Hello,

We build hubs for light trailers and need the inner half of a tapered roller bearing, which the trade calls a cone. It is inch size LM67048 to ABMA 19.2 and runs in the LM67010 cup that we already press into our hubs.

The cone goes on a 1 1/4 inch spindle. Its bore is 31.750 mm, +0.013/0, and its ring is 16.764 mm wide. The spindle has a 3.5 mm fillet and a shoulder 42.5 mm across. The cup is 59.131 mm across and 11.811 mm wide. Its raceway stands 15.3 degrees from the axis and measures 47.57 mm across in the plane of the cup's back face. Cone and cup together must be 15.875 mm wide. Nothing may rub on the cup, or stand more than 1 mm beyond the ring's front face.

In a hub it carries 4 kN radial with 2 kN thrust in one direction. We also sell it for small gearboxes, so with the cup we need ratings of at least 30 kN dynamic (ISO 281) and 35 kN static (ISO 76). It runs in grease at up to 120 °C. Fitters must be able to press fresh grease right through it.

Our people pick the cone up, wash it and pack it without the cup. It has to stay together as one unit, with nothing to drop out or slide off.

We want 500,000 a year. This is a commodity and has to be cheap. The maker is a bearing works with its own presses. Dedicated tools are fine, but there is no labour for hand fitting. Its presses can pierce from the side, but can shape metal only along the stroke.

Regards,
Hub purchasing

The designer's answer:

**What the hub and the cup settle**

The spindle and cup fix the bore, the width, the outer cone and where it stands. Left to choose are the rollers, the raceway under them, and how the set stays together.

- Hub load: 4 kN radial puts about 4.1 × 4 / (19 × cos 15.3°) = 0.9 kN on the most heavily loaded roller, with the 19 rollers chosen below.
- Rating load: 35 kN radial puts 5 × 35 / (19 × cos 15.3°) = 9.5 kN on it.
- Handling: with no cup, nothing outside the rollers holds them in.

**Decisions**

1. **One apex for every cone.** Raceway, rollers and cup meet at one point on the axis, 86.05 mm in front of the ring's front face. Surface speeds then match along the whole contact line and the rollers roll there without sliding. The cup gives 15.3°. I set the raceway at 11.6°, so the roller axes lie at 13.45° and the rollers taper by 1.85° a side.

2. **Roller diameter: 5.85 mm growing to 6.59 mm, before crowning.** Near the small end there are about 8.2 mm between bore and cup for roller and ring wall. These rollers leave 2.1 mm of wall under the grinding relief. Rollers 1 mm thicker would leave 1.1 mm, too thin to harden and grind true. Rollers of 5 mm mean diameter would need 24 to fill the circle equally, for about the same static rating and 2.5 million more pieces a year.

3. **Nineteen rollers, 11.5 mm long.** Their outer sides lie inside the cup's 11.811 mm width. The raceway's reliefs leave 9.7 mm of contact.
   - Static rating: 44 × (1 − 0.134) × 19 × 9.7 × 6.22 × 0.965 = 42 kN.
   - Fifteen rollers would give 33 kN, and 8 mm of contact just under 35 kN; both miss the target.
   - Twenty-one rollers would leave cage bars 0.8 mm wide, less than the sheet's thickness. Nineteen leave about 1.5 mm at the narrowest place.

4. **A large rib that guides.** The cup is 3.7° steeper than the raceway, so load squeezes each roller toward its large end with sin 3.7° = 6% of its force: about 60 N in the hub and 0.6 kN at 35 kN radial. The rib stands square on the raceway, 102 mm from the apex. The roller's end is a sphere of 78 mm radius, so it touches (102 − 78) × sin 1.85° = 0.77 mm above the raceway. The grinding undercut ends at 0.48 mm. A 102 mm sphere would touch at the raceway's own height, inside the undercut.

5. **Crowned rollers on a straight raceway.** Each roller's side falls away by 0.04 mm over its last 2.5 mm, which spares the raceway's edges. The middle 6.5 mm carries the hub load at about 1.4 GPa (0.9 kN, line contact). Crowning the rollers keeps the ring's grinding wheel straight.

6. **A cage that holds as well as spaces.** Three ways were weighed.
   - *No cage:* there is room for more rollers, but they rub on each other and fall out without the cup.
   - *Bars on the circle of roller centres:* the gap there is 1.1 mm at the small end, which leaves 0.9 mm of bar after play, and nothing stops a roller from moving outward.
   - *Bars outside that circle:* this is chosen. Each window's mouth is about 0.5 mm narrower than its roller over the first 8.5 mm.

   The cage is DC01 sheet, 1.21 mm thick. Glass-filled nylon would be at the edge of its long-term range at 120 °C.

7. **A small rib that the rollers can't climb.** The ring's front rib is 38.6 mm across, and a roller must lift about 1 mm to pass it. In the finished cone it has 0.25 mm of outward play in its window (0.1 / sin 24°), and the cage floats by as much again: 0.5 mm in all. A rib low enough to snap over would also let the set snap off. So the cage is made with its small end 3° open, which allows about 1.2 mm of lift, and is closed after the ring is in.

8. **A back face that clears the fillet.** The 3.5 mm fillet ends 38.75 mm across. The flat face starts at 39.4 mm, and a 5.5 mm radius leads from there into the bore. On a 42.5 mm shoulder this leaves about 200 mm² of seat, or 10 MPa under 2 kN thrust.

9. **Open grease paths.** The cage flange clears the small rib by 0.95 mm with the cage centred, and the cage's large end clears the large rib by more than 2 mm. The flange stands 0.8 mm beyond the ring.

**Making 500,000 a year**

- **Ring, 100Cr6:** hot forged as a plain ring and annealed. No groove can be forged, so the raceway between the ribs is turned out. The undercut is formed while the steel is soft. The ring is then hardened through, tempered, ground and superfinished. Rounded reliefs keep it from cracking and give the wheels room to run out.
- **Rollers, 100Cr6, 9.5 million a year:** cold headed from wire with the end recess, tumbled, hardened, tempered, ground, crowned and superfinished. Sorting into 0.002 mm groups shares the load evenly.
- **Cage:** blanked, drawn with its small end open, pierced from the side, coined and tumbled. Coining slopes the bars' inner edges, so that a roller bears on a face and not on a corner. The punch travels along the axis and can't reach under the large ring, so the slopes run out there and the window is punched wider.
- **Bought parts:** none. Cup, seal, grease and nut belong to the hub.

**Putting it together**

1. Wash and demagnetise the pieces. Take all 19 rollers from one size group.
2. Lay the open cage in a nest, small end down.
3. Put a roller into each window from inside, recess up.
4. Lower the ring in, small rib first. The rollers tilt outward about their large ends and drop back between the ribs.
5. Close the cage in a conical die.
6. Check that it turns freely, gauge it in a master cup, then oil and pack.

**Check against the brief**

| Target | Verdict |
|---|---|
| Bore and ring width | met: 31.750 mm nominal, ground to +0.013/0; 16.764 mm |
| Fillet and shoulder | met: flat from 39.4 to 45.1 mm across |
| 15.875 mm with cup | met by the raceway's position: in the plane of the cup's back face, 0.889 mm behind the ring's front face, the rollers' envelope is 2 × 86.94 × tan 15.3° = 47.57 mm across, like the cup; gauged on every cone |
| Static rating, 35 kN | met: 42 kN |
| Dynamic rating, 30 kN | met: 1.1 × 87.3 × (9.7 × 0.965)^(7/9) × 19^(3/4) × 6.22^(29/27) = 35 kN |
| 4 kN with 2 kN thrust | met: 0.4 × 4 + 1.46 × 2 = 4.5 kN equivalent against 35 kN dynamic, and 4 kN against 42 kN static |
| No rubbing on the cup | met: 0.6 mm with the cage centred, about 0.35 mm when it floats fully to one side |
| At most 1 mm beyond the front face | not met yet: 0.8 mm as drawn and 0.95 mm in the hub with the cage's end play taken up, which leaves 0.05 mm for the pressing's tolerances; about 1.15 mm before mounting, if the rollers slide to the small rib. The flange must stand out about 0.3 mm less |
| Stays together | met by geometry; drop and washing tests to be done |
| Grease passes through | gaps open; to be tested |
| 120 °C | tempering at 160 °C or more leaves a margin; size change to be tested |
| No hand fitting | not shown yet: the die closes the cage, but a machine that loads the 19 rollers from inside has still to be designed and tried |
| Cheap | not costed; steel, tools and machine time must be priced at 500,000 a year before release |

**Weak spots I accept**

- Where the coined slopes run out, the window's mouth is only 0.13 mm narrower than the roller, 11 mm along it. The first 8.5 mm does the holding. Radial coining tools would cure this, but the presses can't work them.
- The cage can't be taken off and used again; it has to be bent open or cut.
- Turning out the raceway groove wastes steel that a forging can't save.

design.py (build123d, millimetres) builds the pieces and their assembly, and ends with product, the parts list, where each made piece names the folder of its shop programs. Its other words: bodies: what moves as one, the first standing still; joints: a tree, each at 0 in the pose drawn; couples: gears, screws, belts and cables; order: each copy with the way it comes from, and how far; show: about six seconds of the product at work; set: formed after fitting; part_of: the larger machine; yearly: how many are made in a year; spec: the ratings, loads, sizes and flows of such a product; aside: pushed off its place meanwhile.

FILE: design.py
"""Tapered roller bearing cone, size LM67048: inner ring, 19 rollers and a pressed cage."""

from math import cos, pi, radians, sin, sqrt, tan

from build123d import *


# Raceway, rollers, cage and cup are cones with one apex on the axis; angles are from the axis.
CUP_ANGLE = 15.3  # the rollers' envelope, taken as the raceway of the mating LM67010 cup
RACE_ANGLE = 11.6
AXIS_ANGLE = (CUP_ANGLE + RACE_ANGLE) / 2  # of the rollers
ROLLER_ANGLE = (CUP_ANGLE - RACE_ANGLE) / 2  # half their taper
CONE_LENGTH = 102  # apex to large rib

# Inner ring, front face on z = 0
BORE = 31.75  # ABMA 19.2, for a 1 1/4 inch spindle
WIDTH = 16.764  # ABMA 19.2
FACE_D = 39.4  # inner edge of the back face
BACK_R, BACK_DEPTH = 5.5, 4.2  # clears the standard's 3.5 shaft fillet
FRONT_CHAMFER = 1
RIB_D = 45.5
RIB_WIDTH = 2.9  # at its root; centres the rollers on the 11.811 cup at the standard's 15.875 overall width
SMALL_RIB_D = 38.6  # to pass it, a roller must lift 1.0; its window and the cage's float allow under 0.6
SMALL_RIB_GAP = 0.2  # to the rollers
RELIEF_R, RELIEF_DEPTH = 0.5, 0.3  # grinding relief at the small rib
UNDERCUT_R, UNDERCUT_DEPTH = 0.35, 0.15  # grinding relief in the large rib's face, below where the rollers bear
RUN_OUT = 1  # its floor is level and leaves the raceway so far from the rib
EDGE = 0.2  # edge breaks, and the step from the back face down to its radius
APEX_Z = WIDTH - RIB_WIDTH - CONE_LENGTH * cos(radians(RACE_ANGLE))

# Rollers, small end on z = 0
ROLLERS = 19
FIRST_ROLLER = 11  # degrees from +x
ROLLER_LENGTH = 11.5
END_R = 78  # sphere of the large end; it meets the rib well inside its ground ring
CROWN_LENGTH, CROWN_DROP = 2.5, 0.04  # the side falls away toward each end and spares the raceway's edges
CORNER_R = 0.35
RECESS_D, RECESS_FLOOR_D = 3.5, 3
RECESS_DEPTH = 0.4
ROLLER_START = CONE_LENGTH - ROLLER_LENGTH  # apex to small end

# Cage, underside of its flange on z = 0
SHEET = 1.21  # 18 gauge
CAGE_HEIGHT = 16.2
CAGE_ANGLE = 14.15  # inside of the wall
SPREAD = 3  # degrees that the wall's small end stands open until the ring is in
STANDOUT = 0.8  # flange beyond the ring's front face
FLANGE_D = 40.5
BEND_R = 1.25
WINDOW_ANGLE = 48  # between the coined faces of two bars
COIN_HEIGHT = 1.5  # these faces end so far outside the roller's axis
COIN_FOOT, COIN_LENGTH = 1.15, 10.5  # they run out to this height so far along the roller
SIDE_PLAY, END_PLAY = 0.1, 0.15  # of a roller in its window, each way
WINDOW_R = 0.4
DRAFT = 0.5  # degrees, where the coining punch passes the large ring
WINDOWS = PolarLocations(0, ROLLERS, FIRST_ROLLER).locations
# The coining punch reaches what the large ring doesn't cover; where the coined faces run out in this plane, the window is punched wider
COIN_SLOPE = tan(radians(AXIS_ANGLE - SPREAD - DRAFT))
COIN_REACH = Plane((COIN_FOOT, 0, COIN_LENGTH), z_dir=(1, 0, COIN_SLOPE))


def on_cone(angle, along, out=0):
    """(r, z) on the ring of the point so far along a cone from the apex, and so far outside it."""
    a = radians(angle)
    return Vector(along * sin(a) + out * cos(a), APEX_Z + along * cos(a) - out * sin(a))


def on_rib(along, r):
    """The point at radius r on a rib's face, which stands square on the raceway."""
    a = radians(RACE_ANGLE)
    return on_cone(RACE_ANGLE, along, (r - along * sin(a)) / cos(a))


def roller_radius(z):
    return (ROLLER_START + z) * tan(radians(ROLLER_ANGLE))


def roller_side(z):
    crowned = max(CROWN_LENGTH - z, z - ROLLER_LENGTH + CROWN_LENGTH, 0)
    return Vector(roller_radius(z) - CROWN_DROP * (crowned / CROWN_LENGTH) ** 2, z)


def roller_end(r):
    return Vector(r, ROLLER_LENGTH - END_R + sqrt(END_R**2 - r**2))


def corners(sketch, *points):
    return [sketch.vertices().sort_by_distance(p)[0] for p in points]


# Points of the ring's section, as (r, z)
SMALL_ROOT = ROLLER_START - SMALL_RIB_GAP
SMALL_EDGE, LARGE_EDGE = on_rib(SMALL_ROOT, SMALL_RIB_D / 2), on_rib(CONE_LENGTH, RIB_D / 2)
RELIEF = on_cone(RACE_ANGLE, SMALL_ROOT + RELIEF_R, RELIEF_R - RELIEF_DEPTH)
RACE_START, RACE_END = on_cone(RACE_ANGLE, SMALL_ROOT + RELIEF_R), on_cone(RACE_ANGLE, CONE_LENGTH - RUN_OUT)
UNDERCUT = on_rib(CONE_LENGTH + UNDERCUT_DEPTH - UNDERCUT_R, RACE_END.X + UNDERCUT_R)
RIB_START = UNDERCUT + Vector(sqrt(UNDERCUT_DEPTH * (2 * UNDERCUT_R - UNDERCUT_DEPTH)), UNDERCUT_R - UNDERCUT_DEPTH).rotate(Axis.Z, -RACE_ANGLE)
BACK_LIP, BORE_END = Vector(FACE_D / 2 - EDGE, WIDTH - EDGE), Vector(BORE / 2, WIDTH - BACK_DEPTH)


def make_inner_ring():
    mouth, front, back, floor = (BORE / 2, 0), (SMALL_RIB_D / 2, 0), (RIB_D / 2, WIDTH), (RACE_END.X, UNDERCUT.Y)
    with BuildPart() as ring:
        with BuildSketch(Plane.XZ) as section:
            with BuildLine():
                Polyline(BORE_END, mouth, front, SMALL_EDGE, on_cone(RACE_ANGLE, SMALL_ROOT, RELIEF_R - RELIEF_DEPTH),
                         RACE_START, RACE_END, floor)
                RadiusArc(floor, RIB_START, UNDERCUT_R)
                Polyline(RIB_START, LARGE_EDGE, back, (FACE_D / 2, WIDTH), BACK_LIP)
                RadiusArc(BACK_LIP, BORE_END, -BACK_R)
            make_face()
            with Locations(RELIEF):
                Circle(RELIEF_R, mode=Mode.SUBTRACT)
            chamfer(corners(section, mouth), FRONT_CHAMFER)
            chamfer(corners(section, front, SMALL_EDGE, LARGE_EDGE, back), EDGE)
        revolve()
    return ring.part


def make_roller():
    small, large = roller_side(0), roller_end(roller_side(ROLLER_LENGTH).X)
    lip, floor = roller_end(RECESS_D / 2), (RECESS_FLOOR_D / 2, ROLLER_LENGTH - RECESS_DEPTH)
    with BuildPart() as roller:
        with BuildSketch(Plane.XZ) as section:
            with BuildLine():
                Polyline(lip, floor, (0, floor[1]), (0, 0), small)
                straight = Line(roller_side(CROWN_LENGTH), roller_side(ROLLER_LENGTH - CROWN_LENGTH))
                TangentArc(straight @ 0, small, tangent=-(straight % 0))
                TangentArc(straight @ 1, large, tangent=straight % 1)
                RadiusArc(large, lip, -END_R)
            make_face()
            fillet(corners(section, small, large, floor), CORNER_R)
        revolve()
    return roller.part


def wall_radius(z, spread=0):
    """Inside of the cage's wall; spread swings it open about the rim."""
    rim = (CAGE_HEIGHT - STANDOUT - APEX_Z) * tan(radians(CAGE_ANGLE))
    return rim - (CAGE_HEIGHT - z) * tan(radians(CAGE_ANGLE - spread))


def roller_seat(spread=0):
    """Where a roller stands in the window on +x: z along the roller from its small end, x outward."""
    rim = Pos(wall_radius(CAGE_HEIGHT), 0, CAGE_HEIGHT)
    r, z, _ = on_cone(AXIS_ANGLE, ROLLER_START)
    return rim * Rot(Y=-spread) * rim.inverse() * Pos(r, 0, z + STANDOUT) * Rot(Y=AXIS_ANGLE)


def half_width(out, z, spread=0):
    """Of a window, so far outside the roller's axis and along it. Bars keep their width, so a spread window holds the pitch that closing takes."""
    half = radians(WINDOW_ANGLE / 2)
    closed, opened = ((roller_seat(s) * Pos(out, 0, z)).position.X for s in (0, spread))
    return (roller_radius(z) + SIDE_PLAY - out * sin(half)) / cos(half) + pi * (opened - closed) / ROLLERS


def both_sides(side):
    return side + [(-y, z) for y, z in reversed(side)]


def window_outline(height, spread=0):
    """Of a window's square part, which meets the coined faces at that height and widens where they run out."""
    knee = COIN_LENGTH - (height - COIN_FOOT) / COIN_SLOPE
    side = (height, -END_PLAY), (height, knee), (COIN_FOOT, COIN_LENGTH), (COIN_FOOT, ROLLER_LENGTH + END_PLAY)
    return both_sides([(half_width(out, z, spread), z) for out, z in side])


def window_room(spread=0):
    """What a window takes from the wall, about its roller: coined to a slope inside, square outside."""
    ends = -END_PLAY, ROLLER_LENGTH + END_PLAY
    with BuildPart() as window:
        for out in (0, COIN_HEIGHT):
            with BuildSketch(Plane.YZ.offset(out)) as outline:
                Polygon(*both_sides([(half_width(out, z, spread), z) for z in ends]), align=None)
                fillet(outline.vertices(), WINDOW_R)
        loft(ruled=True)
        split(bisect_by=COIN_REACH, keep=Keep.BOTTOM)
        with BuildSketch(Plane.YZ) as outline:
            Polygon(*window_outline(COIN_HEIGHT, spread), align=None)
            small, *_, large = outline.vertices().group_by(Axis.Y)
            fillet(small + large, WINDOW_R)
        extrude(amount=COIN_HEIGHT + 2 * SHEET)
    return window.part


def make_cage(spread=0, flange_d=FLANGE_D):
    window = roller_seat(spread) * window_room(spread)
    wall, rim = SHEET / cos(radians(CAGE_ANGLE - spread)), wall_radius(CAGE_HEIGHT)
    inside, outside = (wall_radius(SHEET, spread), SHEET), (wall_radius(0, spread) + wall, 0)
    with BuildPart() as cage:
        with BuildSketch(Plane.XZ) as section:
            Polygon((flange_d / 2, 0), outside, (rim + wall, CAGE_HEIGHT), (rim, CAGE_HEIGHT), inside, (flange_d / 2, SHEET), align=None)
            fillet(corners(section, inside), BEND_R)
            fillet(corners(section, outside), BEND_R + SHEET)
        revolve()
        with Locations(*WINDOWS):
            add(window, mode=Mode.SUBTRACT)
    return cage.part


PLACES = {n: window * roller_seat() for n, window in enumerate(WINDOWS, 1)}

if __name__ == "__main__":
    roller = make_roller()
    assembly = Compound(children=[
        Pos(Z=STANDOUT) * make_inner_ring(),  # Inner ring-1
        Pos() * make_cage(),  # Cage-1
        *[place * roller for place in PLACES.values()],  # Roller
    ])

SPIN = sin(radians(RACE_ANGLE)) / sin(radians(ROLLER_ANGLE))  # turns of a roller for one of the cage
ROLLING = {"drive": "spin 1", "friction": True, "planet": True}
GIVE = SMALL_RIB_D / 2 - on_cone(RACE_ANGLE, ROLLER_START).X  # at a roller's small end, to let the small rib pass

product = {
    "name": "Tapered roller bearing cone LM67048",
    "yearly": 500000,
    "part_of": "wheel hub",
    "pieces": {
        "Inner ring": {"folder": "inner_ring", "material": "bearing steel 100Cr6", "finish": "ground steel", "inside": "dark grey steel"},
        "Roller": {"folder": "roller", "material": "bearing steel 100Cr6", "finish": "ground steel", "inside": "dark grey steel"},
        "Cage": {"folder": "cage", "material": "steel DC01", "finish": "matt grey steel", "set": True},
    },
    "bodies": {"ring": ["Inner ring-1"], "cage": ["Cage-1"], **{f"roller {n}": [f"Roller-{n}"] for n in PLACES}},
    "joints": [  # no pins: the rollers lie loose in their windows and the cage rides on them
        {"name": "orbit", "type": "hinge", "on": "ring", "moves": "cage", "at": [0, 0, 0], "axis": [0, 0, 1]},
        *[{"name": f"spin {n}", "type": "hinge", "on": "cage", "moves": f"roller {n}", "at": place.position, "axis": place.z_axis.direction}
          for n, place in PLACES.items()],
    ],
    "couples": [
        {"follows": "orbit", "ratio": 1 / SPIN, "between": ["Inner ring-1", "Roller-1"], **ROLLING},
        *[{"follows": f"spin {n}", "ratio": 1, "between": [f"Roller-{n}", "Inner ring-1"], **ROLLING} for n in PLACES if n > 1],
    ],
    "order": [
        {"put": ["Cage-1"]},  # it lies spread, and is closed only after the last step
        *[{"put": [f"Roller-{n}"], "path": [(place * Pos(-8, 0, z)).position - place.position for z in (0, 20)]} for n, place in PLACES.items()],
        {"put": ["Inner ring-1"], "from": [0, 0, 1], "travel": 20,
         "aside": {f"Roller-{n}": GIVE * place.x_axis.direction for n, place in PLACES.items()}},
    ],
    "show": [{"move": {"spin 1": 360 * SPIN}, "seconds": 6, "steady": True}],
    "spec": {"size": [53.7, 53.7, None], "grams": 120,
             # The static radial rating, which the rollers pass on to the cup; a light hub works at 4 kN radial and 2 kN thrust
             "loads": [{"on": "Inner ring-1", "newtons": 42000, "way": [1, 0, 0]}]},
}
